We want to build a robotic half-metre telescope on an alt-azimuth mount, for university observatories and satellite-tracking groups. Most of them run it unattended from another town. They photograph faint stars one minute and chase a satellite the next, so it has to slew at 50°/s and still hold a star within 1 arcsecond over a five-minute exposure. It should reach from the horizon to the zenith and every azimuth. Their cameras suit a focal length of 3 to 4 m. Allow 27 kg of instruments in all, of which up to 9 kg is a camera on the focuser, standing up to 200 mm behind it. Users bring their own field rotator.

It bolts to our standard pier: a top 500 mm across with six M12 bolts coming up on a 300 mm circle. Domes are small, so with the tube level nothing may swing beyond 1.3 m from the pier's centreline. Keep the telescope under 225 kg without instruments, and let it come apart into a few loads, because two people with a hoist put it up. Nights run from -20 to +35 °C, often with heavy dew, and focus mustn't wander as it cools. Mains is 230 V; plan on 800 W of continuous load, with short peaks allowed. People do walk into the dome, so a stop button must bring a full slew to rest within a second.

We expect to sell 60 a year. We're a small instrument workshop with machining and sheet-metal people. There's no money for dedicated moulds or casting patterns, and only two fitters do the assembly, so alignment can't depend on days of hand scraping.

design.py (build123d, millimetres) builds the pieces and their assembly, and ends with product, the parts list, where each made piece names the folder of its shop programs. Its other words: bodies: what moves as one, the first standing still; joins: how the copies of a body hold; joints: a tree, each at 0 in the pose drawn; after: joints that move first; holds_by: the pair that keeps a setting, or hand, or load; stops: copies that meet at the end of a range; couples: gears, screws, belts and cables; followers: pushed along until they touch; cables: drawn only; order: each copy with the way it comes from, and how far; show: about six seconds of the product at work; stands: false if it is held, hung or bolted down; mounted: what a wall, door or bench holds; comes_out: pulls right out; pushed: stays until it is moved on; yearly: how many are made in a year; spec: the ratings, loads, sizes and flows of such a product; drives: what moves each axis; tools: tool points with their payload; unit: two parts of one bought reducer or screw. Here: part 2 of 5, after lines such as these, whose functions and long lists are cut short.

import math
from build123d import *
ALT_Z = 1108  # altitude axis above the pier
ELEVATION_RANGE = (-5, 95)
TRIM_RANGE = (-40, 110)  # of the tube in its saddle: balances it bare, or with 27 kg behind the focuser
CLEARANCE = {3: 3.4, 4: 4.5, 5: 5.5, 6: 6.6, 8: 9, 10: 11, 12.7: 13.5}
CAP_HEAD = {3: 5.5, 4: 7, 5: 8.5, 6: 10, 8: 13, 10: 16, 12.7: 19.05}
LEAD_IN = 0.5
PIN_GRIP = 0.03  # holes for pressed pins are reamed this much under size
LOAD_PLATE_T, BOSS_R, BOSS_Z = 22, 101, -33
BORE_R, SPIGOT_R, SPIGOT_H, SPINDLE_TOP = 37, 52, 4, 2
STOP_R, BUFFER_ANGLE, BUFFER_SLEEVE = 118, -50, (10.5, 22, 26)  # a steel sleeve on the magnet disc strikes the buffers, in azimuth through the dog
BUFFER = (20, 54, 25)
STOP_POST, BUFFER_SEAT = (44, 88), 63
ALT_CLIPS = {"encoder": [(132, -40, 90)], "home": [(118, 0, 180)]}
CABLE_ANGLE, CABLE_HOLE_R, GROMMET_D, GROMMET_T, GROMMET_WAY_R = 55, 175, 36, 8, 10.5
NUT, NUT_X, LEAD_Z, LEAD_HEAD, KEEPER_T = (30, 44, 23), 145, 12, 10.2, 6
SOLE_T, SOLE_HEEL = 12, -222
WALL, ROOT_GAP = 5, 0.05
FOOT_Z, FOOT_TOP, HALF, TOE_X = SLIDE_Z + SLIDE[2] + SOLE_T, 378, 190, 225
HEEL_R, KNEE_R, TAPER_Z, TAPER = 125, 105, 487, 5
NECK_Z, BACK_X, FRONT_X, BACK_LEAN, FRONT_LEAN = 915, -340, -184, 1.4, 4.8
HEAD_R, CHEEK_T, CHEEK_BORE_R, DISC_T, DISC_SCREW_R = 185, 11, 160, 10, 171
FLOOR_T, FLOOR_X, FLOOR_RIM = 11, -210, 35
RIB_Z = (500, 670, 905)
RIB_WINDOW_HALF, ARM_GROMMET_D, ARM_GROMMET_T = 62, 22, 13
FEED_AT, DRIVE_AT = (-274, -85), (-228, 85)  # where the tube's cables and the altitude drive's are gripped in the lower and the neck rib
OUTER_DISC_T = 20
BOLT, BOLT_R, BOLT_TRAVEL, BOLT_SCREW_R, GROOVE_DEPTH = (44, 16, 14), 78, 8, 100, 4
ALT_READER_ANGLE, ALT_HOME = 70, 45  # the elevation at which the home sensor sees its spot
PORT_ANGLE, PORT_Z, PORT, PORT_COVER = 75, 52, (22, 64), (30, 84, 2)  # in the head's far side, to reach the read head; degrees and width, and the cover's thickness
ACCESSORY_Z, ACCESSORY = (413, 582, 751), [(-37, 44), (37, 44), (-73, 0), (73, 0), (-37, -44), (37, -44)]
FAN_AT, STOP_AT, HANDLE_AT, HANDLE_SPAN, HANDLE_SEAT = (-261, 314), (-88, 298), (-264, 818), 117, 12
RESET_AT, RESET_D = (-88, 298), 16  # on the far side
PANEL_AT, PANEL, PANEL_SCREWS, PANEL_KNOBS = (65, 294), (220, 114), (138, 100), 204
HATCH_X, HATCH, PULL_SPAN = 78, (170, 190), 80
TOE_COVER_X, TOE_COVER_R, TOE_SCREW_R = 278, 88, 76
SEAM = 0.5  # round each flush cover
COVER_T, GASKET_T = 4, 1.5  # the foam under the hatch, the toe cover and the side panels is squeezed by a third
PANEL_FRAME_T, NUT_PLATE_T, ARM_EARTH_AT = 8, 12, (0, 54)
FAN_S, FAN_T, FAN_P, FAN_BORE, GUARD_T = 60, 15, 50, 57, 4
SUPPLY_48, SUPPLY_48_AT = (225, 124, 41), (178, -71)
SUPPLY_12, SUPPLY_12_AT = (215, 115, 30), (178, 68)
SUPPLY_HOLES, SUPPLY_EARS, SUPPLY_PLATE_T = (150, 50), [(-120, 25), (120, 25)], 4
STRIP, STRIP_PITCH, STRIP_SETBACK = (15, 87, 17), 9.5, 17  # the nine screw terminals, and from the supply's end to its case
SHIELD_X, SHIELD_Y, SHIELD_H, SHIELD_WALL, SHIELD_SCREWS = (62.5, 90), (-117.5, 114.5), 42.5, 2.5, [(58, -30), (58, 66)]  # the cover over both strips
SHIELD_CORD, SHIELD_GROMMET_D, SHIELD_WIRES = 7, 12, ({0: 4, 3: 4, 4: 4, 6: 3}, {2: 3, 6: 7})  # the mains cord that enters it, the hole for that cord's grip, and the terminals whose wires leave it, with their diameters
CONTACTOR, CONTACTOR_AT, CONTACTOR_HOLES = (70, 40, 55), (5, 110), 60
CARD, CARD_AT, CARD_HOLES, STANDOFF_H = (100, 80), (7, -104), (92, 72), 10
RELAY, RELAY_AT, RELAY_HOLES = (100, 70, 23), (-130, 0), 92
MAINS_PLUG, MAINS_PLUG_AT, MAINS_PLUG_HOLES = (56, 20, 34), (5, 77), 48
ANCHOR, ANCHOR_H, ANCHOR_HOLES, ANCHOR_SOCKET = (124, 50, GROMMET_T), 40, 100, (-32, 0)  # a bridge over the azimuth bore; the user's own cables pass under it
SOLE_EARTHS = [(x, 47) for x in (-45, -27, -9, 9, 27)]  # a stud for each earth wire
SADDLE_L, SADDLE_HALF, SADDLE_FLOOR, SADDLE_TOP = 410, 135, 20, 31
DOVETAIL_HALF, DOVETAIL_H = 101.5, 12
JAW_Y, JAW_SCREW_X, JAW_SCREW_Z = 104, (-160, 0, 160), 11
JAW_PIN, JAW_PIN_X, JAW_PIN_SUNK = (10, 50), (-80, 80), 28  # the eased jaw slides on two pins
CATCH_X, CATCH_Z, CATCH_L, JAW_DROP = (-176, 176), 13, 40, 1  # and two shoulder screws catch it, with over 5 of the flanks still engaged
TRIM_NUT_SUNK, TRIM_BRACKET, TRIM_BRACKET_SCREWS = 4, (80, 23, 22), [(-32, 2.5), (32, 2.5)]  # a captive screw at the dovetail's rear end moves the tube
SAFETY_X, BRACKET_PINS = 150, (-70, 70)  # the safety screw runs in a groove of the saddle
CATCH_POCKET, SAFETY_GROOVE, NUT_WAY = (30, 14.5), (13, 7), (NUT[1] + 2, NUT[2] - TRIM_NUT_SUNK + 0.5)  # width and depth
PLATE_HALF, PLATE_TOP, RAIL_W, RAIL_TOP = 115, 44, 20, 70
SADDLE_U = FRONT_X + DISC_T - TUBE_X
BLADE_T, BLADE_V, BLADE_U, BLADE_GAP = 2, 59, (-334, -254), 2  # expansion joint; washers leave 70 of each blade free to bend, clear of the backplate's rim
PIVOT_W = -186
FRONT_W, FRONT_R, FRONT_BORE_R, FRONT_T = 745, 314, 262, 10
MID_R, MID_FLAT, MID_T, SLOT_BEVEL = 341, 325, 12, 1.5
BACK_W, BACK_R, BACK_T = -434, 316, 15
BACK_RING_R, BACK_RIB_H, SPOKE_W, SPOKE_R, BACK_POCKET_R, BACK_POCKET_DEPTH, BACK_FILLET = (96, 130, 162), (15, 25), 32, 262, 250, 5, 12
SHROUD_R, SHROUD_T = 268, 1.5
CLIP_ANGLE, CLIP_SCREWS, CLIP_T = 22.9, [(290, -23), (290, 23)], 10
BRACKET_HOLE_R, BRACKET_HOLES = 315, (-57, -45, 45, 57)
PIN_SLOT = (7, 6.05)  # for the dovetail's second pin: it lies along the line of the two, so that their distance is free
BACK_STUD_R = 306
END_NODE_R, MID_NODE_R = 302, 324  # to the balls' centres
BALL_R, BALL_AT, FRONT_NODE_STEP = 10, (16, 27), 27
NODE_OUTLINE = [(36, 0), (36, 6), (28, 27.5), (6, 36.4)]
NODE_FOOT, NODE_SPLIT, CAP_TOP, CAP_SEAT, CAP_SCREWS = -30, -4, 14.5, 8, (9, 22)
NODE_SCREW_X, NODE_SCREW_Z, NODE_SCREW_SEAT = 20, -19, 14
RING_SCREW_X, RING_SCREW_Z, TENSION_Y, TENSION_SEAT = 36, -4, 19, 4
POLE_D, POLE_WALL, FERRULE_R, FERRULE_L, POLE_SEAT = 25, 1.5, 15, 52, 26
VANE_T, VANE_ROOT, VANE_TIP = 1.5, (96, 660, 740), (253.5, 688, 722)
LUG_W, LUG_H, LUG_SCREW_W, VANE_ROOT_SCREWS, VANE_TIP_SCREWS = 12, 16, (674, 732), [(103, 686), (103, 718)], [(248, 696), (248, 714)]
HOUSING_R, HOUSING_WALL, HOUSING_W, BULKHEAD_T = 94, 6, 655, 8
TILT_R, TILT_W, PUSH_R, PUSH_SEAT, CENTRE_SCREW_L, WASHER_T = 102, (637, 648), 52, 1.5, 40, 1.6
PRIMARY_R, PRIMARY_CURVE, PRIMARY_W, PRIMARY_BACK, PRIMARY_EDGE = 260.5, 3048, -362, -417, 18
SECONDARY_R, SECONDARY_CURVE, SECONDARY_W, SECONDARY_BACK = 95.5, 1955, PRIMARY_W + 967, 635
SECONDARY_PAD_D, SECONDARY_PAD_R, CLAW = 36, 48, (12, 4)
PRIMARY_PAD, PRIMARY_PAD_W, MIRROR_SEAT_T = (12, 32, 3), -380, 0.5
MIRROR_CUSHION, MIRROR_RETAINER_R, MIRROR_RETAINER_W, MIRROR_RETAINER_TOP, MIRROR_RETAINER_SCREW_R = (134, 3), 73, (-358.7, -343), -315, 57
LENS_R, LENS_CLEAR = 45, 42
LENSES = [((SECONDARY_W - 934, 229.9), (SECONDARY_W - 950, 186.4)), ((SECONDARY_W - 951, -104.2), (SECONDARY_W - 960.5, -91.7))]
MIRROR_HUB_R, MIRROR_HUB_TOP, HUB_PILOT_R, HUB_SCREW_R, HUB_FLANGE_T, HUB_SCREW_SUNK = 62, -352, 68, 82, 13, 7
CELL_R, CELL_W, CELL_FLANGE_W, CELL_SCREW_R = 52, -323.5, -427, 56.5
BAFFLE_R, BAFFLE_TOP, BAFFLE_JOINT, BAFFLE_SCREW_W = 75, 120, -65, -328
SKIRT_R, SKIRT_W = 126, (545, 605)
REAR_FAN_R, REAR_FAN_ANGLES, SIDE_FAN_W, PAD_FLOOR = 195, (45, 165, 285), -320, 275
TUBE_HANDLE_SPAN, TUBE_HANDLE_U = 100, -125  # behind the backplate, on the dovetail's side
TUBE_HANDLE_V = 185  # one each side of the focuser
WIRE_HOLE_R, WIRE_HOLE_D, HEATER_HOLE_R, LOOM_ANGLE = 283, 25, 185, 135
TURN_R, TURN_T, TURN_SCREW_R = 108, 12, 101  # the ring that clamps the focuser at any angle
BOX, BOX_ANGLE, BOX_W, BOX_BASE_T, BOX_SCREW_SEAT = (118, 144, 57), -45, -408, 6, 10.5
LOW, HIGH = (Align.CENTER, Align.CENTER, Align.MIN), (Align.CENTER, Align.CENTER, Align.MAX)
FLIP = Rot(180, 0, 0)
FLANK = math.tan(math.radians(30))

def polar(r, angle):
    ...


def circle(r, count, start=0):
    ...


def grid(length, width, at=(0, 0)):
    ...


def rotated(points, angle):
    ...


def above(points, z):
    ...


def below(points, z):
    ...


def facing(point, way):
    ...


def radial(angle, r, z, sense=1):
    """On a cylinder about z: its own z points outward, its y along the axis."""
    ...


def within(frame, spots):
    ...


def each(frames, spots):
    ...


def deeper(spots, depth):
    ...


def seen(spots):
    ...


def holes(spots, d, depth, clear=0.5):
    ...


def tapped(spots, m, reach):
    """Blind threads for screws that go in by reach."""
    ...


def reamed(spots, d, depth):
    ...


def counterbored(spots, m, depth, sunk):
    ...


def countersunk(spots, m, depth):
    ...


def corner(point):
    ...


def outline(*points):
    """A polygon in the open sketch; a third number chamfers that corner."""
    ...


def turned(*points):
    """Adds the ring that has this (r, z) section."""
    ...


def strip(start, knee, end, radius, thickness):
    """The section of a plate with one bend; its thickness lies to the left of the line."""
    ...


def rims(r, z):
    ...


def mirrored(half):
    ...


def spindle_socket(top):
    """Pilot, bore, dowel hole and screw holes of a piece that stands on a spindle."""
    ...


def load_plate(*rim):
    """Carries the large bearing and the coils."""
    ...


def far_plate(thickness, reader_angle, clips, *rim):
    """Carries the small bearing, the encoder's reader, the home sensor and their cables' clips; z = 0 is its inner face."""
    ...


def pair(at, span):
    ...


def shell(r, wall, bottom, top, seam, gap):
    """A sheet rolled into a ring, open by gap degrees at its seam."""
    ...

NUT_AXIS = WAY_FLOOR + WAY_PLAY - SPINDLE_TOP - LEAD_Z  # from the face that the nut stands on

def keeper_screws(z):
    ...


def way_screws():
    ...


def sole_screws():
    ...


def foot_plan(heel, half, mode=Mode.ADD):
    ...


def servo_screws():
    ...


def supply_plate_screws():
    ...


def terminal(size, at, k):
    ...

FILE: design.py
SUPPLIES = ((SUPPLY_48, SUPPLY_48_AT), (SUPPLY_12, SUPPLY_12_AT))
SHIELD_INLET = terminal(*SUPPLIES[1], 0.5)[:2]  # over live and neutral


def make_terminal_cover():  # with the supplies' cases it shuts all their screw terminals in; only a sheathed cord brings the mains there
    (front, back), (near, far), gap = SHIELD_X, SHIELD_Y, 0.3
    with BuildPart() as part:
        with BuildSketch():
            with Locations(((front + back) / 2, (near + far) / 2)):
                Rectangle(back - front, far - near)
            for x, y in SHIELD_SCREWS:
                with Locations((x + 3, y)):
                    SlotCenterToCenter(6, 11)
        extrude(amount=SHIELD_H)
        with Locations(((front + back) / 2, (near + far) / 2)):
            Box(back - front - 2 * SHIELD_WALL, far - near - 2 * SHIELD_WALL, SHIELD_H - SHIELD_WALL, align=LOW, mode=Mode.SUBTRACT)
        for ((length, width, height), (x, y)), wires in zip(SUPPLIES, SHIELD_WIRES):
            with Locations((x, y)):
                Box(length + 2 * gap, width + 2 * gap, SUPPLY_PLATE_T + 1.5 + gap, align=LOW, mode=Mode.SUBTRACT)
                Box(length - 2 * (STRIP_SETBACK - gap), width + 2 * gap, SUPPLY_PLATE_T + height + gap, align=LOW, mode=Mode.SUBTRACT)
            with BuildSketch(Plane.XY.offset(SHIELD_H)):
                for k, d in wires.items():
                    with Locations(Pos(terminal((length,), (x, y), k)[:2]) * Pos(10, 0)):
                        SlotCenterToCenter(20, d + 0.5)
            extrude(amount=-SHIELD_WALL, mode=Mode.SUBTRACT)
        with Locations(*supply_plate_screws()):
            Box(20, 20 + 2 * gap, SUPPLY_PLATE_T + gap, align=LOW, mode=Mode.SUBTRACT)  # bridges the supply plates' ears
        holes(above([SHIELD_INLET], SHIELD_H), SHIELD_GROMMET_D, SHIELD_WALL)
        holes(above(SHIELD_SCREWS, SHIELD_H), CLEARANCE[4], SHIELD_H)
        add(part.part, rotation=(0, 0, -90), mode=Mode.REPLACE)  # its length lies along x, as on the printer's bed
    return part.part


def ears(span, at=(0, 0)):
    return [(at[0] + side * span / 2, at[1]) for side in (-1, 1)]


def switchgear_screws():
    return ears(CONTACTOR_HOLES, CONTACTOR_AT) + ears(RELAY_HOLES, RELAY_AT) + ears(MAINS_PLUG_HOLES, MAINS_PLUG_AT)


def make_cable_anchor():  # holds the upper end of the coiled cables, high enough for the balance slide to bend them gently
    with BuildPart() as part:
        with BuildSketch():
            SlotOverall(*ANCHOR[:2])
            Circle(GROMMET_D / 2, mode=Mode.SUBTRACT)
        extrude(amount=-ANCHOR[2])
        holes(above(ears(ANCHOR_HOLES), 0), CLEARANCE[5], ANCHOR[2])
        holes(above([ANCHOR_SOCKET], 0), 12, ANCHOR[2])
    return part.part


def make_sole():  # also the tray and heat sink of the electronics
    with BuildPart() as part:
        with BuildSketch():
            foot_plan(SOLE_HEEL, HALF - 2)
            fillet(vertices().group_by(Axis.X)[0], 10)
            Circle(BORE_R, mode=Mode.SUBTRACT)  # the azimuth bore runs on through it
        extrude(amount=-SOLE_T)
        countersunk(below(sole_screws(), -SOLE_T), 8, SOLE_T)
        holes(above(way_screws(), 0), 8, SOLE_T)
        holes(above(servo_screws() + switchgear_screws() + supply_plate_screws() + SHIELD_SCREWS + SOLE_EARTHS, 0), 4, SOLE_T)
        holes(above(ears(ANCHOR_HOLES), 0), 5, SOLE_T)
        holes(above(grid(*CARD_HOLES, CARD_AT), 0), 3, SOLE_T)
    return part.part


# ---- Arm: a torsion box of 5 mm plate, TIG welded; its plates are drawn about the azimuth axis
def back_x(z):
    return BACK_X - (NECK_Z - z) * math.tan(math.radians(BACK_LEAN))


def front_x(z):
    return FRONT_X + (NECK_Z - z) * math.tan(math.radians(FRONT_LEAN))


def half_width(z):
    return HALF - max(z - TAPER_Z, 0) * math.tan(math.radians(TAPER))


def inner_half(z):
    return half_width(z) - WALL / math.cos(math.radians(TAPER)) - ROOT_GAP


CREASE = math.degrees(math.asin((HALF - (ALT_Z - TAPER_Z) * math.tan(math.radians(TAPER))) * math.cos(math.radians(TAPER)) / HEAD_R)) + TAPER
CREASE_Z = ALT_Z - polar(HEAD_R, CREASE)[0]  # where the sides meet the head band


def on_side(at, side):
    """A place on the outside of the near (-1) or far (1) side plate, its y upward."""
    lean = polar(1, TAPER if at[1] > TAPER_Z else 0)
    return Plane((at[0], side * half_width(at[1]), at[1]), x_dir=(-side, 0, 0), z_dir=(0, side * lean[0], lean[1])).location


def accessory_seats():
    lean = polar(1, BACK_LEAN)
    return [Plane((back_x(z), 0, z), x_dir=(0, -1, 0), z_dir=(-lean[0], 0, lean[1])).location for z in ACCESSORY_Z]


def accessory_screws():
    return [seat * spot for seat in accessory_seats() for spot in above(ACCESSORY, 0)]


def handle_screws():
    return pair((0, 0), HANDLE_SPAN)


def side_plate(side):
    with BuildPart() as part:
        with BuildSketch(Plane.YZ):
            strip((side * HALF, FOOT_Z), (side * HALF, TAPER_Z), (side * half_width(CREASE_Z), CREASE_Z), 8 + WALL, side * WALL)
        extrude(amount=400, both=True)
        with BuildSketch(Plane.XZ):
            heel, knee = (back_x(FOOT_Z), FOOT_Z), (front_x(FOOT_TOP), FOOT_TOP)
            outline((BACK_X, ALT_Z), (BACK_X, NECK_Z), heel, (TOE_X, FOOT_Z), (TOE_X, FOOT_TOP), knee, (FRONT_X, NECK_Z), (FRONT_X, ALT_Z))
            fillet(corner(heel), HEEL_R)
            fillet(corner(knee), KNEE_R)
            with Locations(PANEL_AT):
                RectangleRounded(PANEL[0] + 2 * SEAM, PANEL[1] + 2 * SEAM, 14 + SEAM, mode=Mode.SUBTRACT)
            with Locations(FAN_AT):
                Circle(FAN_BORE / 2, mode=Mode.SUBTRACT)  # the air leaves on the far side
            if side < 0:
                with Locations(STOP_AT):
                    Circle(22.3 / 2, mode=Mode.SUBTRACT)  # IEC 60947 22 mm operator
            else:
                with Locations(RESET_AT):
                    Circle(RESET_D / 2 + 0.2, mode=Mode.SUBTRACT)  # 16 mm push button
        extrude(amount=HALF + 1, both=True, mode=Mode.INTERSECT)
        holes(within(on_side(FAN_AT, side), above(grid(FAN_P, FAN_P), 0)), CLEARANCE[4] if side < 0 else 4, WALL + 1)
        holes(within(on_side(HANDLE_AT, side), above(handle_screws(), 0)), CLEARANCE[6], WALL + 1)
    return part.part


def make_near_side():
    return side_plate(-1)


def make_far_side():
    return side_plate(1)


def between_sides():
    with BuildSketch(Plane.YZ) as width:
        outline(*mirrored([(inner_half(0), FOOT_Z - 1), (inner_half(0), TAPER_Z), (inner_half(ALT_Z), ALT_Z)]))
    extrude(width.sketch, 500, both=True, mode=Mode.INTERSECT)


def make_back_plate():
    with BuildPart() as part:
        with BuildSketch(Plane.XZ):
            strip((BACK_X, NECK_Z), (back_x(FOOT_Z), FOOT_Z), (FLOOR_X, FOOT_Z), HEEL_R, WALL)
        extrude(amount=HALF, both=True)
        between_sides()
        holes(accessory_screws(), CLEARANCE[8], WALL + 1)
    return part.part


def make_accessory_plate():  # gives the accessory screws their length of thread
    with BuildPart() as part:
        with BuildSketch():
            RectangleRounded(170, 112, 30)
            RectangleRounded(120, 62, 15, mode=Mode.SUBTRACT)
        extrude(amount=-NUT_PLATE_T)
        holes(above(ACCESSORY, 0), 8, NUT_PLATE_T)
    return part.part


def make_handle_plate():  # the arm is lifted by its handles
    with BuildPart() as part:
        with BuildSketch():
            SlotCenterToCenter(HANDLE_SPAN, 26, rotation=90)
        extrude(amount=-NUT_PLATE_T)
        holes(above(handle_screws(), 0), 6, NUT_PLATE_T)
    return part.part


def make_front_plate():
    with BuildPart() as part:
        with BuildSketch(Plane.XZ):
            strip((FRONT_X, NECK_Z), (front_x(FOOT_TOP), FOOT_TOP), (TOE_X + HALF, FOOT_TOP), KNEE_R, -WALL)
        extrude(amount=HALF, both=True)
        between_sides()
        with BuildSketch():
            foot_plan(BACK_X, inner_half(0))
            with Locations((HATCH_X, 0)):
                RectangleRounded(HATCH[0] + 2 * SEAM, HATCH[1] + 2 * SEAM, 14 + SEAM, mode=Mode.SUBTRACT)
            with Locations((TOE_COVER_X, 0)):
                Circle(TOE_COVER_R + SEAM, mode=Mode.SUBTRACT)
        extrude(amount=ALT_Z, mode=Mode.INTERSECT)
    return part.part


def port_screws(r):
    return [radial(PORT_ANGLE + turn, r, z) for turn, z in grid(PORT_COVER[0] - 5, PORT_COVER[1] - 20, (0, PORT_Z))]


def make_head_band():
    with BuildPart() as part:
        shell(HEAD_R, WALL, 0, FRONT_X - BACK_X, 0, 2 * CREASE)
        with BuildPart(mode=Mode.SUBTRACT):  # the port
            shell(HEAD_R + 1, WALL + 2, PORT_Z - PORT[1] / 2, PORT_Z + PORT[1] / 2, PORT_ANGLE + 180, 360 - PORT[0])
            fillet(edges().sort_by(SortBy.LENGTH)[:4], 10)
        holes(port_screws(HEAD_R), 4, WALL + 1)
    return part.part


def make_port_cover():
    arc, width, thickness = PORT_COVER
    with BuildPart() as part:
        shell(HEAD_R + thickness, thickness, PORT_Z - width / 2, PORT_Z + width / 2, PORT_ANGLE + 180, 360 - arc)
        holes(port_screws(HEAD_R + thickness), CLEARANCE[4], thickness + 1)
    return part.part


def make_toe_band():
    with BuildPart() as part:
        shell(HALF, WALL, 0, FOOT_TOP - FOOT_Z, 180, 180)
    return part.part


def disc_screws():
    return circle(DISC_SCREW_R, 10)


def make_cheek():  # faced and bored in line with its mate after welding; x points down and z outward
    with BuildPart() as part:
        with BuildSketch():
            Circle(HEAD_R - WALL - ROOT_GAP)
            outline(*[(ALT_Z - z, side * inner_half(z)) for z, side in ((NECK_Z, -1), (NECK_Z, 1), (CREASE_Z + 10, 1), (CREASE_Z + 10, -1))])
            Circle(CHEEK_BORE_R, mode=Mode.SUBTRACT)
        extrude(amount=CHEEK_T)
        holes(above(disc_screws(), CHEEK_T), 5, CHEEK_T)
        holes(above([(0, DISC_SCREW_R)], CHEEK_T), 5 - PIN_GRIP, CHEEK_T)  # for the dowel that clocks its disc
    return part.part


def make_floor():  # faced after welding, square to the cheeks
    with BuildPart() as part:
        with BuildSketch():
            foot_plan(FLOOR_X, inner_half(0))
            foot_plan(FLOOR_X + 18, HALF - WALL - FLOOR_RIM, Mode.SUBTRACT)
            fillet(vertices().group_by(Axis.X)[1], 6)
        extrude(amount=FLOOR_T)
        chamfer(faces().sort_by(Axis.Z)[0].outer_wire().edges(), 2)  # for the seam, which is dressed flush for the sole
        holes(above(sole_screws(), FLOOR_T), 8, FLOOR_T)
    return part.part


def rib(z, window_half, grommets=()):
    back, front = back_x(z) + WALL + ROOT_GAP, front_x(z) - WALL / math.cos(math.radians(FRONT_LEAN)) - ROOT_GAP
    with BuildPart() as part:
        with BuildSketch():
            with Locations(((back + front) / 2, 0)):
                Rectangle(front - back, 2 * inner_half(z))
                chamfer(vertices(), 8)  # clear of the corner welds
                RectangleRounded(front - back - 50, 2 * window_half, 30, mode=Mode.SUBTRACT)
        extrude(amount=-WALL)
        if grommets:
            holes(above(grommets, 0), ARM_GROMMET_D, WALL)
    return part.part


def make_lower_rib():
    return rib(RIB_Z[0], RIB_WINDOW_HALF, [FEED_AT, DRIVE_AT])


def make_middle_rib():  # the cables pass its window without touching
    return rib(RIB_Z[1], inner_half(RIB_Z[1]) - 45)


def make_neck_rib():
    return rib(RIB_Z[2], RIB_WINDOW_HALF, [FEED_AT, DRIVE_AT])


def panel_knobs():
    return [(side * PANEL_KNOBS / 2, 0) for side in (-1, 1)]


def panel_window():
    RectangleRounded(PANEL[0] - 36, PANEL[1] - 28, 8, mode=Mode.SUBTRACT)


def make_side_panel():
    with BuildPart() as part:
        with BuildSketch():
            RectangleRounded(*PANEL, 14)
        extrude(amount=-COVER_T)
        holes(above(grid(*PANEL_SCREWS), 0), CLEARANCE[3], COVER_T)
        holes(above(panel_knobs(), 0), CLEARANCE[6], COVER_T)
    return part.part


def make_panel_gasket():
    with BuildPart() as part:
        with BuildSketch():
            RectangleRounded(*PANEL, 14)
            panel_window()
        extrude(amount=GASKET_T)
        holes(above(grid(*PANEL_SCREWS), GASKET_T), CLEARANCE[3], GASKET_T)
        holes(above(panel_knobs(), GASKET_T), CLEARANCE[6], GASKET_T)
    return part.part


def make_panel_frame():
    with BuildPart() as part:
        with BuildSketch():
            RectangleRounded(PANEL[0] + 16, PANEL[1] + 16, 14)
            panel_window()
        extrude(amount=-PANEL_FRAME_T)
        holes(above(grid(*PANEL_SCREWS), 0), 3, PANEL_FRAME_T)
        holes(above(panel_knobs(), 0), 6, PANEL_FRAME_T)
        holes(above([ARM_EARTH_AT], 0), 4, PANEL_FRAME_T)
    return part.part


def hatch_screws():
    return grid(HATCH[0] - 50, HATCH[1] - 20)


def pull_screws():
    return [(side * PULL_SPAN / 2, 0) for side in (-1, 1)]


def make_hatch():
    with BuildPart() as part:
        with BuildSketch():
            RectangleRounded(*HATCH, 14)
        extrude(amount=-COVER_T)
        countersunk(above(hatch_screws(), 0), 4, COVER_T)
        holes(above(pull_screws(), 0), CLEARANCE[4], COVER_T)
    return part.part


def hatch_window():
    RectangleRounded(HATCH[0] - 20, HATCH[1] - 36, 10, mode=Mode.SUBTRACT)


def toe_window():
    Circle(TOE_SCREW_R - 8, mode=Mode.SUBTRACT)


def make_hatch_gasket():
    with BuildPart() as part:
        with BuildSketch():
            RectangleRounded(*HATCH, 14)
            hatch_window()
        extrude(amount=GASKET_T)
        holes(above(hatch_screws(), GASKET_T), CLEARANCE[4], GASKET_T)
    return part.part


def make_toe_cover():
    with BuildPart() as part:
        Cylinder(TOE_COVER_R, COVER_T, align=HIGH)
        countersunk(above(circle(TOE_SCREW_R, 4), 0), 4, COVER_T)
    return part.part


def make_toe_gasket():
    with BuildPart() as part:
        with BuildSketch():
            Circle(TOE_COVER_R)
            toe_window()
        extrude(amount=GASKET_T)
        holes(above(circle(TOE_SCREW_R, 4), GASKET_T), CLEARANCE[4], GASKET_T)
    return part.part


def top_screws():
    return [(HATCH_X + x, y) for x, y in hatch_screws()] + [(TOE_COVER_X + x, y) for x, y in circle(TOE_SCREW_R, 4)]


def make_top_frame():
    with BuildPart() as part:
        with BuildSketch():
            with Locations((HATCH_X + 10, 0)):
                RectangleRounded(HATCH[0] + 40, HATCH[1] + 20, 14)
            with Locations((TOE_COVER_X, 0)):
                Circle(TOE_COVER_R + 10)
                toe_window()
            with Locations((HATCH_X, 0)):
                hatch_window()
        extrude(amount=-WALL)
        holes(above(top_screws(), 0), 4, WALL)
    return part.part


def make_inner_disc():
    pilot = CHEEK_BORE_R - 0.05
    with BuildPart() as part:
        load_plate((HEAD_R, 0, 1), (HEAD_R, -DISC_T), (pilot, -DISC_T), (pilot, -LOAD_PLATE_T, 1))
        counterbored(above(disc_screws(), 0), 5, DISC_T, 5.5)
        holes(below([(0, DISC_SCREW_R)], -DISC_T), 5.1, 6)
    return part.part


def stop_posts():
    """The sleeve meets their buffers a degree beyond each end of the altitude's range."""
    contact = 2 * math.degrees(math.asin((BUFFER[1] + BUFFER_SLEEVE[1]) / 4 / STOP_R)) + 1
    return [polar(STOP_R, 270 + BUFFER_ANGLE - elevation + side * contact) for elevation, side in zip(ELEVATION_RANGE, (1, -1))]


def make_outer_disc():
    pilot, face = CHEEK_BORE_R - 0.05, -OUTER_DISC_T
    with BuildPart() as part:
        far_plate(OUTER_DISC_T, ALT_READER_ANGLE, ALT_CLIPS, (pilot, 0, 1), (pilot, face + DISC_T), (HEAD_R, face + DISC_T), (HEAD_R, face, 1.5))
        with BuildSketch(Plane.XY.offset(face)):
            with Locations((115, 0)):
                RectangleRounded(96, BOLT[1] + 0.2, 3.5)  # guides the lock bolt
        extrude(amount=GROOVE_DEPTH, mode=Mode.SUBTRACT)
        counterbored(below(disc_screws(), face), 5, DISC_T, 5.5)
        holes(above([(BOLT_SCREW_R, 0)], 0), 6, OUTER_DISC_T)
        holes(above([(0, -DISC_SCREW_R)], face + DISC_T), 5.1, 6)
        tapped(above(stop_posts(), 0), 12, 10)
    return part.part


def make_stop_post():  # broad at its foot, and slim where the sleeve's screw comes near
    (d, height), neck = STOP_POST, BUFFER[0] / 2
    with BuildPart() as part:
        turned((0, 0), (d / 2, 0, LEAD_IN), (d / 2, 40), (neck + 3, 52), (neck + 3, BUFFER_SEAT), (neck, BUFFER_SEAT), (neck, height, 1), (0, height))
        tapped(below([(0, 0)], 0), 12, 15)
        holes([radial(0, d / 2, 31)], 8.5, d + 1)  # for a tommy bar
    return part.part


def make_lock_bolt():
    with BuildPart() as part:
        with BuildSketch():
            with Locations((BOLT_R + BOLT[0] / 2, 0)):
                RectangleRounded(*BOLT[:2], 4)
            with Locations((BOLT_SCREW_R + BOLT_TRAVEL / 2, 0)):
                SlotOverall(BOLT_TRAVEL + 6, 7.5, mode=Mode.SUBTRACT)
        extrude(amount=-BOLT[2])
    return part.part


# ---- Saddle
def dovetail_half(z):
    return DOVETAIL_HALF - (z - SADDLE_FLOOR) * FLANK


DOVETAIL_X = (BACK_W - BACK_T - PIVOT_W, -MID_T - PIVOT_W)
TRIM_NUT_X, TRIM_NUT_Z = DOVETAIL_X[0] + TRIM_RANGE[1] + NUT[0] / 2, SADDLE_FLOOR - TRIM_NUT_SUNK
TRIM_SPOT = radial(180, -DOVETAIL_X[0], TRIM_NUT_Z + NUT_AXIS)
JAW_FACE = JAW_Y + 1
CATCH_Y = JAW_FACE - CATCH_L + JAW_DROP


def jaw_screws(y):
    return [facing((x, y, JAW_SCREW_Z), (0, 1, 0)) for x in JAW_SCREW_X]


def jaw_pins(y, sense):
    return [facing((x, y, JAW_SCREW_Z), (0, sense, 0)) for x in JAW_PIN_X]


def jaw_catches(y, sense):
    return [facing((x, y, CATCH_Z), (0, sense, 0)) for x in CATCH_X]


def make_saddle():
    with BuildPart() as part:
        with BuildSketch(Plane.YZ):
            outline((-SADDLE_HALF, SPINDLE_TOP), (JAW_Y, SPINDLE_TOP), (JAW_Y, SADDLE_FLOOR), (-DOVETAIL_HALF - 0.02, SADDLE_FLOOR), (-dovetail_half(SADDLE_TOP) - 0.02, SADDLE_TOP), (-SADDLE_HALF, SADDLE_TOP))
        extrude(amount=SADDLE_L / 2, both=True)
        spindle_socket(SADDLE_FLOOR)
        with BuildSketch(Plane.XY.offset(SADDLE_FLOOR)):
            with Locations(*[(x, 0) for x in CATCH_X]):
                RectangleRounded(CATCH_POCKET[0], 2 * CATCH_Y, 6.5)  # for the catches' heads
        extrude(amount=-CATCH_POCKET[1], mode=Mode.SUBTRACT)
        with BuildSketch(Plane.XY.offset(SADDLE_FLOOR)):
            with Locations((SAFETY_X + TRIM_RANGE[0] - CAP_HEAD[6] / 2 + SADDLE_L / 2, 0)):
                SlotOverall(SADDLE_L, SAFETY_GROOVE[0])  # takes the safety screw's head as the tube slides in
        extrude(amount=-SAFETY_GROOVE[1], mode=Mode.SUBTRACT)
        with BuildSketch(Plane.XY.offset(SADDLE_FLOOR)):
            with Locations((TRIM_NUT_X, 0)):
                RectangleRounded(NUT[0] + 0.2, NUT[1] + 0.2, 7)  # takes the nut's thrust
        extrude(amount=-TRIM_NUT_SUNK, mode=Mode.SUBTRACT)
        holes(above(pair((TRIM_NUT_X, 0), 28), TRIM_NUT_Z), 6, TRIM_NUT_Z)
        holes(above(pair((SADDLE_L / 2 - 7, 0), 130), SADDLE_FLOOR), 4, SADDLE_FLOOR)  # for accessories
        tapped(jaw_screws(JAW_Y), 8, 18)
        reamed(jaw_pins(JAW_Y, 1), JAW_PIN[0] - PIN_GRIP, JAW_PIN_SUNK + 0.5)
        holes(jaw_catches(JAW_Y, 1), 8.5, JAW_Y - CATCH_Y + 1)
    return part.part


def make_saddle_jaw():  # bears on its heel, so that its screws draw the lip on to the dovetail
    lip, heel = SADDLE_FLOOR + 0.5, SPINDLE_TOP + 3
    with BuildPart() as part:
        with BuildSketch(Plane.YZ):
            outline((JAW_Y, SPINDLE_TOP), (SADDLE_HALF, SPINDLE_TOP), (SADDLE_HALF, SADDLE_TOP), (dovetail_half(SADDLE_TOP) + 0.02, SADDLE_TOP), (dovetail_half(lip) + 0.02, lip), (JAW_FACE, lip), (JAW_FACE, heel), (JAW_Y, heel))
        extrude(amount=SADDLE_L / 2, both=True)
        counterbored(jaw_screws(SADDLE_HALF), 8, SADDLE_HALF - JAW_Y, 9)
        reamed(jaw_pins(JAW_FACE, -1), JAW_PIN[0] + 0.2, JAW_PIN[1] - JAW_PIN_SUNK + 1)
        tapped(jaw_catches(JAW_FACE, -1), 6, 11)
    return part.part


def make_tube_dovetail():
    rear, front = DOVETAIL_X
    shoulder, bar = SADDLE_FLOOR + DOVETAIL_H, -BRACKET_HOLE_R - SADDLE_U
    with BuildPart() as part:
        with BuildSketch(Plane.YZ.offset(rear)):
            outline(*mirrored([(DOVETAIL_HALF, SADDLE_FLOOR), (dovetail_half(shoulder), shoulder), (PLATE_HALF, shoulder), (PLATE_HALF, PLATE_TOP)]))
        extrude(amount=front - rear)
        with BuildSketch(Plane.XY.offset(PLATE_TOP)):
            start, inside = -SADDLE_L / 2, PLATE_HALF - RAIL_W
            outline((start, -PLATE_HALF), (front, -PLATE_HALF), (front, PLATE_HALF), (start, PLATE_HALF), (start, inside), (front - 20, inside), (front - 20, -inside), (start, -inside))
            fillet([corner((front - 20, side * inside)) for side in (-1, 1)], 12)
        extrude(amount=RAIL_TOP - PLATE_TOP)
        with BuildSketch(Plane.XY.offset(PLATE_TOP)):
            for x, length in ((-85, 280), (105, 60)):
                with Locations((x, 0)):
                    RectangleRounded(length, 140, 15)  # the trim nut and the cables run in the first
        extrude(amount=-PLATE_TOP, mode=Mode.SUBTRACT)
        with Locations((rear, 0, SADDLE_FLOOR)):
            Box(100, *NUT_WAY, align=LOW, mode=Mode.SUBTRACT)  # lets the nut in as the tube slides into the saddle
        tapped([facing((front, y, bar), (1, 0, 0)) for y in BRACKET_HOLES], 5, 8)
        holes([facing((front, y, bar), (1, 0, 0)) for y in BRACKET_PINS], 6 - PIN_GRIP, 12)
        tapped(below([(SAFETY_X, 0)], SADDLE_FLOOR), 6, 12)
        tapped([facing((rear, v, u - SADDLE_U), (-1, 0, 0)) for u, v in blade_screws(0)], 5, 9)
        tapped(within(TRIM_SPOT, above(TRIM_BRACKET_SCREWS, 0)), 6, 15)
    return part.part

def make_trim_bracket():  # closes the nut's way and seats the trim screw's head
    width, height, thickness = TRIM_BRACKET
    with BuildPart() as part:
        with BuildSketch():
            with Locations((0, TRIM_BRACKET_SCREWS[0][1])):
                RectangleRounded(width, height, 2)
        extrude(amount=thickness)
        with BuildSketch(Plane.XY.offset(thickness)):
            with Locations((0, -10)):
                SlotOverall(38, 18, rotation=90)
        extrude(amount=-LEAD_HEAD, mode=Mode.SUBTRACT)
        holes(above([(0, 0)], thickness), CLEARANCE[10], thickness)
        counterbored(above(TRIM_BRACKET_SCREWS, thickness), 6, thickness, 7)
        tapped(keeper_screws(thickness), 5, 10)
    return part.part


def blade_screws(end):
    return [p for side in (-1, 1) for p in pair((BLADE_U[end], side * BLADE_V), 18)]


def make_expansion_blade():  # a leaf spring; bends as the tube rises, and when the aluminium dovetail grows against the carbon truss
    with BuildPart() as part:
        with BuildSketch():
            with Locations((sum(BLADE_U) / 2, 0)):
                RectangleRounded(BLADE_U[1] - BLADE_U[0] + 18, 34, 4)
                with GridLocations(BLADE_U[1] - BLADE_U[0], 18, 2, 2):
                    Circle(CLEARANCE[5] / 2, mode=Mode.SUBTRACT)
        extrude(amount=BLADE_T)
    return part.part


# ---- Truss
CARDINALS, DIAGONALS = (0, 90, 180, 270), (45, 135, 225, 315)
FRONT_NODES = [radial(a, END_NODE_R, FRONT_W - FRONT_T, -1) for a in CARDINALS]
FRONT_SEATS = [node * Pos(0, FRONT_NODE_STEP, 0) for node in FRONT_NODES]
UPPER_NODES = [radial(a, MID_NODE_R, 0) for a in DIAGONALS]
LOWER_NODES = [radial(a, MID_NODE_R, -MID_T, -1) for a in DIAGONALS]
REAR_NODES = [radial(a, END_NODE_R, BACK_W) for a in CARDINALS]
CLIP_ANGLES = [a + side * CLIP_ANGLE for a in CARDINALS for side in (-1, 1)]
NODE_THROUGH = facing((-NODE_SCREW_X, NODE_SCREW_SEAT, NODE_SCREW_Z), (0, 1, 0))
NODE_THREAD = facing((NODE_SCREW_X, 0, NODE_SCREW_Z), (0, -1, 0))
RING_THREADS = [facing((side * RING_SCREW_X, 0, RING_SCREW_Z), (0, -1, 0)) for side in (-1, 1)]


def balls(y=0):
    return [(side * BALL_AT[0], BALL_AT[1] + y, 0) for side in (-1, 1)]


def cap_screws(y=0):
    return [(0, s + y) for s in CAP_SCREWS]


def clip_screws():
    return [p for a in CLIP_ANGLES for p in rotated(CLIP_SCREWS, a)]


def front_studs():
    return circle(END_NODE_R, 16, 11.25)


def middle_studs():
    return [polar(318, a + side * 10.5) for a in DIAGONALS for side in (-1, 1)]


def back_studs():
    return circle(BACK_STUD_R, 16, 11.25)


def spare_bracket_holes():
    return [p for a in (0, 90, 270) for p in bracket_holes(a)]


def bracket_holes(angle):
    return rotated([(BRACKET_HOLE_R, y) for y in BRACKET_HOLES], angle)


def bracket_pins():
    return [(-BRACKET_HOLE_R, y) for y in BRACKET_PINS]


def make_front_ring():
    with BuildPart() as part:
        with BuildSketch():
            Circle(FRONT_R)
            Circle(FRONT_BORE_R, mode=Mode.SUBTRACT)
        extrude(amount=-FRONT_T)
        holes(above(seen(node * spot for node in FRONT_NODES for spot in RING_THREADS), 0), CLEARANCE[8], FRONT_T)
        holes(above(front_studs(), 0), 4, FRONT_T)  # for a cloth shroud
    return part.part


def make_middle_ring():
    with BuildPart() as part:
        with BuildSketch():
            Circle(MID_R)
            Rectangle(2 * MID_FLAT, 2 * MID_FLAT, mode=Mode.INTERSECT)
            fillet(vertices(), 40)
            Circle(SHROUD_R + 0.3, mode=Mode.SUBTRACT)
            with PolarLocations(291, 4):
                RectangleRounded(20, 122, 8, mode=Mode.SUBTRACT)
            for start in (-24, 24):
                with PolarLocations(319, 4, start):
                    SlotOverall(82, 18, rotation=90, mode=Mode.SUBTRACT)
        extrude(amount=-MID_T)
        slots = faces().sort_by(Axis.Z)[-1].inner_wires().sort_by(SortBy.LENGTH)[:-1]
        chamfer(slots.edges(), SLOT_BEVEL)
        holes(above(seen(node * spot for node in UPPER_NODES for spot in (NODE_THROUGH, NODE_THREAD)), 0), CLEARANCE[6], MID_T)
        holes(above(clip_screws() + bracket_holes(180), 0), CLEARANCE[5], MID_T)
        holes(above(spare_bracket_holes(), 0), 5, MID_T)  # for accessory dovetails
        holes(above(middle_studs(), 0), 4, MID_T)
        locating, clocking = bracket_pins()
        holes(above([locating], 0), 6, MID_T)
        with BuildSketch():
            with Locations(clocking):
                SlotOverall(*PIN_SLOT, rotation=90)
        extrude(amount=-MID_T, mode=Mode.SUBTRACT)
    return part.part


def rear_fans():
    return [Pos(*polar(REAR_FAN_R, a)) * Rot(0, 0, a) for a in REAR_FAN_ANGLES]


def wire_holes():
    """The loom's comes last."""
    return [Rot(0, 0, BOX_ANGLE) * Pos(HEATER_HOLE_R, 0), *[Rot(0, 0, LOOM_ANGLE + 90 * k) * Pos(WIRE_HOLE_R, 0) for k in (1, 2, 3, 0)]]


def tube_handles():
    return [Pos(TUBE_HANDLE_U, side * TUBE_HANDLE_V, -BACK_T) * Rot(0, 0, 90) * FLIP for side in (-1, 1)]


def turn_screws():
    return circle(TURN_SCREW_R, 4, 45)


def box_frame():
    return radial(BOX_ANGLE, BACK_R - 1, BOX_W)


def box_feet():
    return [(side * 18, BACK_W - BACK_T / 2 - BOX_W) for side in (-1, 1)]


def make_backplate():  # under mirror, focuser and camera its middle sinks 0.016 at the zenith
    (inner, step, outer), (low, high) = BACK_RING_R, BACK_RIB_H
    with BuildPart() as part:
        with BuildSketch():
            Circle(BACK_R)
            with Locations(Rot(0, 0, BOX_ANGLE) * Pos(BACK_R + 4, 0)):
                Rectangle(10, 80, mode=Mode.SUBTRACT)  # flat for the controller
            Circle(HUB_PILOT_R + 0.05, mode=Mode.SUBTRACT)
            with Locations(*rear_fans()):
                Circle(FAN_BORE / 2, mode=Mode.SUBTRACT)
            with Locations(*wire_holes()):
                Circle(WIRE_HOLE_D / 2, mode=Mode.SUBTRACT)  # each passes the plugs, and is then closed by a grommet
        extrude(amount=-BACK_T)
        with BuildSketch():
            Circle(BACK_POCKET_R)
            Circle(outer, mode=Mode.SUBTRACT)
            with PolarLocations(0, 2, angular_range=180):
                Rectangle(2 * SPOKE_R, SPOKE_W, mode=Mode.SUBTRACT)
            fillet([v for v in vertices() if min(abs(v.X), abs(v.Y)) > 1], BACK_FILLET)
        extrude(amount=-BACK_POCKET_DEPTH, mode=Mode.SUBTRACT)
        with BuildSketch():
            Circle(outer)
            with PolarLocations(0, 2, angular_range=180):
                RectangleRounded(2 * SPOKE_R, SPOKE_W, 6)
            fillet([v for v in vertices() if abs(math.hypot(v.X, v.Y) - outer) < 0.01 and abs(v.Y) > 1], BACK_FILLET)
            Circle(inner, mode=Mode.SUBTRACT)
        extrude(amount=high)
        holes(above([(0, 0)], high), 2 * step, high - low)
        holes([fan * spot for fan in rear_fans() for spot in above(grid(FAN_P, FAN_P), 0)], 4, BACK_T)
        counterbored(below(circle(HUB_SCREW_R, 6), -BACK_T), 6, BACK_T, HUB_SCREW_SUNK)
        holes(above(seen(node * NODE_THREAD for node in REAR_NODES), 0), CLEARANCE[6], BACK_T)
        holes(above(seen(node * NODE_THROUGH for node in REAR_NODES), 0), 6, BACK_T)
        holes(above(clip_screws(), 0), CLEARANCE[5], BACK_T)
        holes(above(blade_screws(1), 0), 5, BACK_T)
        tapped(below(turn_screws(), -BACK_T), 5, 9.5)
        holes(above(back_studs(), 0), 4, BACK_T)
        holes(each(tube_handles(), above(pair((0, 0), TUBE_HANDLE_SPAN), 0)), 6, BACK_T)
        tapped(within(Pos(0, 0, -BACK_W) * box_frame(), above(box_feet(), 0)), 5, 9)
    return part.part


def node_sketch(half):
    outline(*mirrored(half))
    fillet([v for v in vertices() if v.Y > 1], 2.5)


def ball_seats(y):
    """Two sockets for the poles' balls, and the threads of the cap that clamps them."""
    with Locations(*balls(y)):
        Sphere(BALL_R, rotation=(0, 0, 90), mode=Mode.SUBTRACT)
    tapped(above(cap_screws(y), NODE_SPLIT), 6, 13)


def make_node_block():  # z points away from the optical axis, y toward the poles
    with BuildPart() as part:
        with BuildSketch(Plane.XY.offset(NODE_FOOT)):
            node_sketch(NODE_OUTLINE)
        extrude(amount=NODE_SPLIT - NODE_FOOT)
        ball_seats(0)
        tapped([NODE_THREAD], 6, 15)
        counterbored(deeper([NODE_THROUGH], -22), 6, NODE_SCREW_SEAT + 22, 22)
    return part.part


def make_front_block():
    with BuildPart() as part:
        with BuildSketch(Plane.XY.offset(NODE_FOOT)):
            node_sketch([(46, 0), (46, FRONT_NODE_STEP), *[(x, y + FRONT_NODE_STEP) for x, y in NODE_OUTLINE[2:]]])
        extrude(amount=10 - NODE_FOOT)
        with Locations((0, FRONT_NODE_STEP - 0.3, NODE_SPLIT)):
            Box(100, 50, 20, align=(Align.CENTER, Align.MIN, Align.MIN), mode=Mode.SUBTRACT)
        ball_seats(FRONT_NODE_STEP)
        tapped(RING_THREADS, 8, 15)
        counterbored(above([(0, TENSION_Y)], 10), 5, 10 - NODE_FOOT, 10 - TENSION_SEAT)
    return part.part


def make_node_cap():
    with BuildPart() as part:
        with BuildSketch(Plane.XY.offset(NODE_SPLIT + 0.5)):  # stands clear of the block, so that its screws clamp the balls
            outline(*mirrored([(x, max(y, 0.3)) for x, y in NODE_OUTLINE]))
            fillet(vertices(), 2.5)
        extrude(amount=CAP_TOP - NODE_SPLIT - 0.5)
        chamfer(edges().group_by(Axis.Z)[-1], 2)
        with Locations(*balls()):
            Sphere(BALL_R, arc_size1=0, rotation=(0, 0, 90), align=None, mode=Mode.SUBTRACT)
            Cylinder(BALL_R, -NODE_SPLIT, rotation=(0, 0, 90), align=HIGH, mode=Mode.SUBTRACT)
        counterbored(above(cap_screws(), CAP_TOP), 6, CAP_TOP - NODE_SPLIT, CAP_TOP - CAP_SEAT)
    return part.part


def make_ball_end():
    r, neck, socket = BALL_R - 0.03, 6, POLE_D / 2 + 0.1
    run_out = polar(r, 45)
    with BuildPart() as part:
        with BuildSketch(Plane.XZ):
            with BuildLine():
                ThreePointArc((0, -r), (r, 0), run_out)
                Polyline(run_out, (neck, sum(run_out) - neck), (neck, 12), (FERRULE_R, 21), (FERRULE_R, FERRULE_L - 1), (FERRULE_R - 1, FERRULE_L),
                         (socket + LEAD_IN, FERRULE_L), (socket, FERRULE_L - LEAD_IN), (socket, POLE_SEAT), (0, POLE_SEAT), (0, -r))
            make_face()
        revolve(axis=Axis.Z)
    return part.part


def spans(ends, middles):
    """For each ball of the end nodes: its place, the nearest ball of the middle nodes, and the way out of both sockets."""
    found = []
    for node in ends:
        for ball in balls():
            a = (node * Pos(ball)).position
            b, mate = min((((m * Pos(p)).position, m) for m in middles for p in balls()), key=lambda pair: (pair[0] - a).length)
            found.append((a, b, (Plane(node).z_dir + Plane(mate).z_dir).normalized()))
    return found


UPPER_SPANS, LOWER_SPANS = spans(FRONT_SEATS, UPPER_NODES), spans(REAR_NODES, LOWER_NODES)


def pole_length(span):
    return round((span[1] - span[0]).length - 2 * POLE_SEAT - 0.2, 1)


def pole(span):
    with BuildPart() as part:
        turned((POLE_D / 2 - POLE_WALL, 0), (POLE_D / 2, 0, LEAD_IN), (POLE_D / 2, pole_length(span), LEAD_IN), (POLE_D / 2 - POLE_WALL, pole_length(span)))
    return part.part


def side_fans(r):
    return [radial(a, r, SIDE_FAN_W) for a in DIAGONALS]


def make_shroud():
    with BuildPart() as part:
        shell(SHROUD_R, SHROUD_T, BACK_W, -3, 180, 0.1)
        holes(side_fans(SHROUD_R), FAN_BORE, 6)
    return part.part


def make_shroud_clip():  # bonded to the shroud at the backplate only; it slides in those of the middle ring, so the carbon poles alone space the mirrors
    with BuildPart() as part:
        with BuildSketch():
            with Locations((SHROUD_R + 11, 0)):
                RectangleRounded(38, 62, 4)
            Circle(SHROUD_R + 0.1, mode=Mode.SUBTRACT)
        extrude(amount=CLIP_T)
        holes(above(CLIP_SCREWS, CLIP_T), 5, CLIP_T)
    return part.part


def make_fan_pad():  # z = 0 is the fan's seat
    rise = PAD_FLOOR - SHROUD_R
    with BuildPart() as part:
        with Locations((0, 0, FAN_T)):
            Cylinder(48, FAN_T + rise + 6, align=HIGH)
        chamfer(rims(48, FAN_T), 2)
        with Locations(Location((0, 0, -PAD_FLOOR), (90, 0, 0))):
            Cylinder(SHROUD_R + 0.1, 120, mode=Mode.SUBTRACT)
        with BuildSketch():
            RectangleRounded(FAN_S + 1, FAN_S + 1, 4)
        extrude(amount=FAN_T, mode=Mode.SUBTRACT)
        holes(above([(0, 0)], 0), FAN_BORE, 15)
        holes(above(grid(FAN_P, FAN_P), 0), 5, 15)  # for heat-set inserts
        holes([facing((0, -49, 6.5), (0, -1, 0))], 10, 20)  # passes the fan's plug
    return part.part


# ---- Spider and secondary
LUG_TILT = math.degrees(math.asin((VANE_T + LUG_W) / 2 / HOUSING_R))


def lug_screws(r):
    return [radial(LUG_TILT, r, w) for w in LUG_SCREW_W]


def vane_screws(points, y):
    return [facing((r, y, w), (0, -1, 0)) for r, w in points]


def make_vane():
    with BuildPart() as part:
        with BuildSketch(Plane.XZ):
            (root, low, high), (tip, near, far) = VANE_ROOT, VANE_TIP
            outline((root, low), (root + 14, low), (tip - 12, near), (tip, near), (tip, far), (tip - 12, far), (root + 14, high), (root, high))
            with Locations(*VANE_ROOT_SCREWS, *VANE_TIP_SCREWS):
                Circle(CLEARANCE[4] / 2, mode=Mode.SUBTRACT)
        extrude(amount=VANE_T / 2, both=True)
    return part.part


def lug_section():
    """Its foot lies tangent on the housing, its flank in the vane's plane."""
    out, along = polar(1, LUG_TILT)
    return [((r - y * along) / out, y) for r, y in ((HOUSING_R, VANE_T / 2), (HOUSING_R + LUG_H, VANE_T / 2), (HOUSING_R + LUG_H, VANE_T / 2 + LUG_W), (HOUSING_R, VANE_T / 2 + LUG_W))]


def make_vane_lug():
    with BuildPart() as part:
        with BuildSketch(Plane.XY.offset(VANE_ROOT[1])):
            outline(*lug_section())
        extrude(amount=VANE_ROOT[2] - VANE_ROOT[1])
        holes(lug_screws(HOUSING_R + LUG_H), CLEARANCE[4], LUG_H + 1)
        holes(vane_screws(VANE_ROOT_SCREWS, VANE_T / 2), 4, LUG_W)
    return part.part


def make_vane_clevis():  # its screw draws the vane taut
    (tip, near, far), end = VANE_TIP, END_NODE_R + NODE_FOOT - 2
    with BuildPart() as part:
        with BuildSketch(Plane.XY.offset(near)):
            outline((tip - 11.5, VANE_T / 2), (tip + 0.5, VANE_T / 2), (tip + 0.5, -6), (end, -6), (end, 7.5), (tip - 11.5, 7.5))
        extrude(amount=far - near)
        holes(vane_screws(VANE_TIP_SCREWS, VANE_T / 2), 4, 7)
        tapped([radial(0, end, FRONT_W - FRONT_T - TENSION_Y)], 5, 9)
    return part.part


def push_screws():
    return circle(PUSH_R, 4, 45)


def make_secondary_housing():
    inside, floor = HOUSING_R - HOUSING_WALL, HOUSING_W + BULKHEAD_T
    with BuildPart() as part:
        turned((5, HOUSING_W), (HOUSING_R, HOUSING_W, 1), (HOUSING_R, FRONT_W, 1), (inside, FRONT_W, 1), (inside, floor), (5, floor))
        holes(above(push_screws(), floor), 6, BULKHEAD_T)
        holes([Rot(0, 0, a) * spot for a in CARDINALS for spot in lug_screws(HOUSING_R)], 4, HOUSING_WALL + 1)
    return part.part


def skirt_screws(r):
    return [radial(a, r, sum(TILT_W) / 2) for a in DIAGONALS]


def make_tilt_plate():  # a spring pulls it against four collimation screws; the mirror hangs from it on three silicone pads
    with BuildPart() as part:
        turned((0, TILT_W[0]), (TILT_R, TILT_W[0], LEAD_IN), (TILT_R, TILT_W[1], LEAD_IN), (0, TILT_W[1]))
        holes(above([(0, 0)], TILT_W[1]), 6, TILT_W[1] - TILT_W[0])
        holes(above(push_screws(), TILT_W[1]), 6.2, PUSH_SEAT)  # the screws' tips stand in these, so the mirror can't slip aside
        tapped(skirt_screws(TILT_R), 4, 6)
    return part.part


def make_secondary_baffle():
    (end, step), neck, inside = SKIRT_W, TILT_R + 0.4, SKIRT_R - 2.5
    stops = [p for w in (step - 22, step - 42) for p in ((inside, w + 2), (inside - 4, w + 1), (inside - 4, w), (inside, w))]
    with BuildPart() as part:
        turned((neck, TILT_W[1]), (neck, step - 3), (inside, step - 3), *stops, (inside, end), (SKIRT_R, end), (SKIRT_R, step, 1), (neck + 5.6, step), (neck + 5.6, TILT_W[1], 1))
        holes(skirt_screws(neck + 5.6), CLEARANCE[4], 7)
        with BuildSketch(Plane.XY.offset(step - 3)):
            with PolarLocations(SECONDARY_R + 2.5, 3, 30):
                Rectangle(12, CLAW[0])  # claws stand a millimetre clear of the mirror, and catch it if its bond fails
        extrude(amount=CLAW[1])
        with BuildSketch(radial(100, neck + 7, TILT_W[1])):
            SlotCenterToCenter(2 * (TILT_W[1] - SECONDARY_BACK + 1), 4, rotation=90)  # the heater's lead drops in here
        extrude(amount=-8, mode=Mode.SUBTRACT)
    return part.part


# ---- Optics
def sag(curve, r):
    return math.copysign(abs(curve) - math.sqrt(curve**2 - r**2), curve)


def figure(vertex, curve, near, far):
    return ThreePointArc(*[(r, vertex + sag(curve, r)) for r in (near, (near + far) / 2, far)])


def primary_back(r):
    edge = PRIMARY_W + sag(PRIMARY_CURVE, PRIMARY_R) - PRIMARY_EDGE
    return PRIMARY_BACK + (edge - PRIMARY_BACK) * (r - 90) / (PRIMARY_R - 90)


def make_primary_mirror():  # its ellipsoid lies within a hundredth of this sphere
    hole = MIRROR_HUB_R + PRIMARY_PAD[2]
    with BuildPart() as part:
        with BuildSketch(Plane.XZ):
            with BuildLine():
                face = figure(PRIMARY_W, PRIMARY_CURVE, hole, PRIMARY_R)
                Polyline(face @ 1, (PRIMARY_R, primary_back(PRIMARY_R)), (90, PRIMARY_BACK), (hole, PRIMARY_BACK), face @ 0)
            make_face()
        revolve(axis=Axis.Z)
    return part.part


def make_secondary_mirror():
    with BuildPart() as part:
        with BuildSketch(Plane.XZ):
            with BuildLine():
                face = figure(SECONDARY_W, SECONDARY_CURVE, 0, SECONDARY_R)
                Polyline(face @ 1, (SECONDARY_R, SECONDARY_BACK), (0, SECONDARY_BACK), face @ 0)
            make_face()
        revolve(axis=Axis.Z)
    return part.part


def make_secondary_pad():
    with BuildPart() as part:
        Cylinder(SECONDARY_PAD_D / 2, TILT_W[0] - SECONDARY_BACK, align=LOW)
    return part.part


def make_primary_pad():
    width, length, thickness = PRIMARY_PAD
    with BuildPart() as part:
        shell(MIRROR_HUB_R + thickness, thickness, -length / 2, length / 2, 180, 360 - math.degrees(width / MIRROR_HUB_R))
    return part.part


def lens_edge(index, face):
    vertex, curve = LENSES[index][face]
    return round(vertex + sag(curve, LENS_CLEAR), 2)


def lens(index):
    with BuildPart() as part:
        with BuildSketch(Plane.XZ):
            with BuildLine():
                front, rear = (figure(lens_edge(index, k) - sag(LENSES[index][k][1], LENS_CLEAR), LENSES[index][k][1], 0, LENS_CLEAR) for k in (0, 1))
                Polyline(front @ 1, (LENS_R, lens_edge(index, 0)), (LENS_R, lens_edge(index, 1)), rear @ 1)
                Line(front @ 0, rear @ 0)
            make_face()
        revolve(axis=Axis.Z)
    return part.part


def make_primary_heater():
    with BuildPart() as part:
        turned(*[(r, primary_back(r) - depth) for r, depth in ((115, 0.05), (200, 0.05), (200, 0.55), (115, 0.55))])
    return part.part


def make_secondary_heater():
    with BuildPart() as part:
        turned((70, SECONDARY_BACK), (93, SECONDARY_BACK), (93, SECONDARY_BACK + 0.5), (70, SECONDARY_BACK + 0.5))
    return part.part


def baffle_screws(r):
    return [radial(a, r, BAFFLE_SCREW_W) for a in (30, 150, 270)]


def mirror_retainer_screws(w):
    return above(circle(MIRROR_RETAINER_SCREW_R, 6), w)


def make_mirror_retainer():  # six screws draw it down on to the hub's end, and it then squeezes an O-ring on the primary by a sixth; the baffle stands on its shoulder
    (face, shoulder), pilot, bore, lip = MIRROR_RETAINER_W, MIRROR_HUB_R + 0.05, CELL_R + 0.3, MIRROR_CUSHION[0] / 2
    with BuildPart() as part:
        turned((pilot, face - 1.5, LEAD_IN), (lip, face - 1.5, LEAD_IN), (lip, face), (MIRROR_RETAINER_R, face, LEAD_IN), (MIRROR_RETAINER_R, shoulder, 1), (MIRROR_HUB_R, shoulder),
               (MIRROR_HUB_R, MIRROR_RETAINER_TOP, 1), (bore, MIRROR_RETAINER_TOP, LEAD_IN), (bore, MIRROR_HUB_TOP, LEAD_IN), (pilot, MIRROR_HUB_TOP))
        holes(mirror_retainer_screws(MIRROR_RETAINER_TOP), CLEARANCE[4], MIRROR_RETAINER_TOP - MIRROR_HUB_TOP)
        holes(baffle_screws(MIRROR_HUB_R), 4, 11)
    return part.part


def make_mirror_hub():  # the primary slides on a PTFE seat at its shoulder, and is bonded round it level with its centre of mass
    end, bore, room, seat = BACK_W - 10, CELL_R + 0.05, CELL_SCREW_R + 4.5, PRIMARY_BACK - MIRROR_SEAT_T
    with BuildPart() as part:
        turned((bore, MIRROR_HUB_TOP, LEAD_IN), (MIRROR_HUB_R, MIRROR_HUB_TOP, 1), (MIRROR_HUB_R, seat), (75, seat, LEAD_IN), (75, BACK_W + HUB_FLANGE_T), (90, BACK_W + HUB_FLANGE_T, LEAD_IN),
               (90, BACK_W, LEAD_IN), (HUB_PILOT_R, BACK_W), (HUB_PILOT_R, end, LEAD_IN), (room, end, LEAD_IN), (room, CELL_FLANGE_W), (bore, CELL_FLANGE_W, LEAD_IN))
        holes(below(circle(HUB_SCREW_R, 6), BACK_W), 6, HUB_FLANGE_T)
        tapped(below(circle(CELL_SCREW_R, 4), CELL_FLANGE_W), 3, 7)
        tapped(mirror_retainer_screws(MIRROR_HUB_TOP), 4, 8)
    return part.part


def retainer_screws():
    return circle(LENS_R + 3.5, 4, 45)
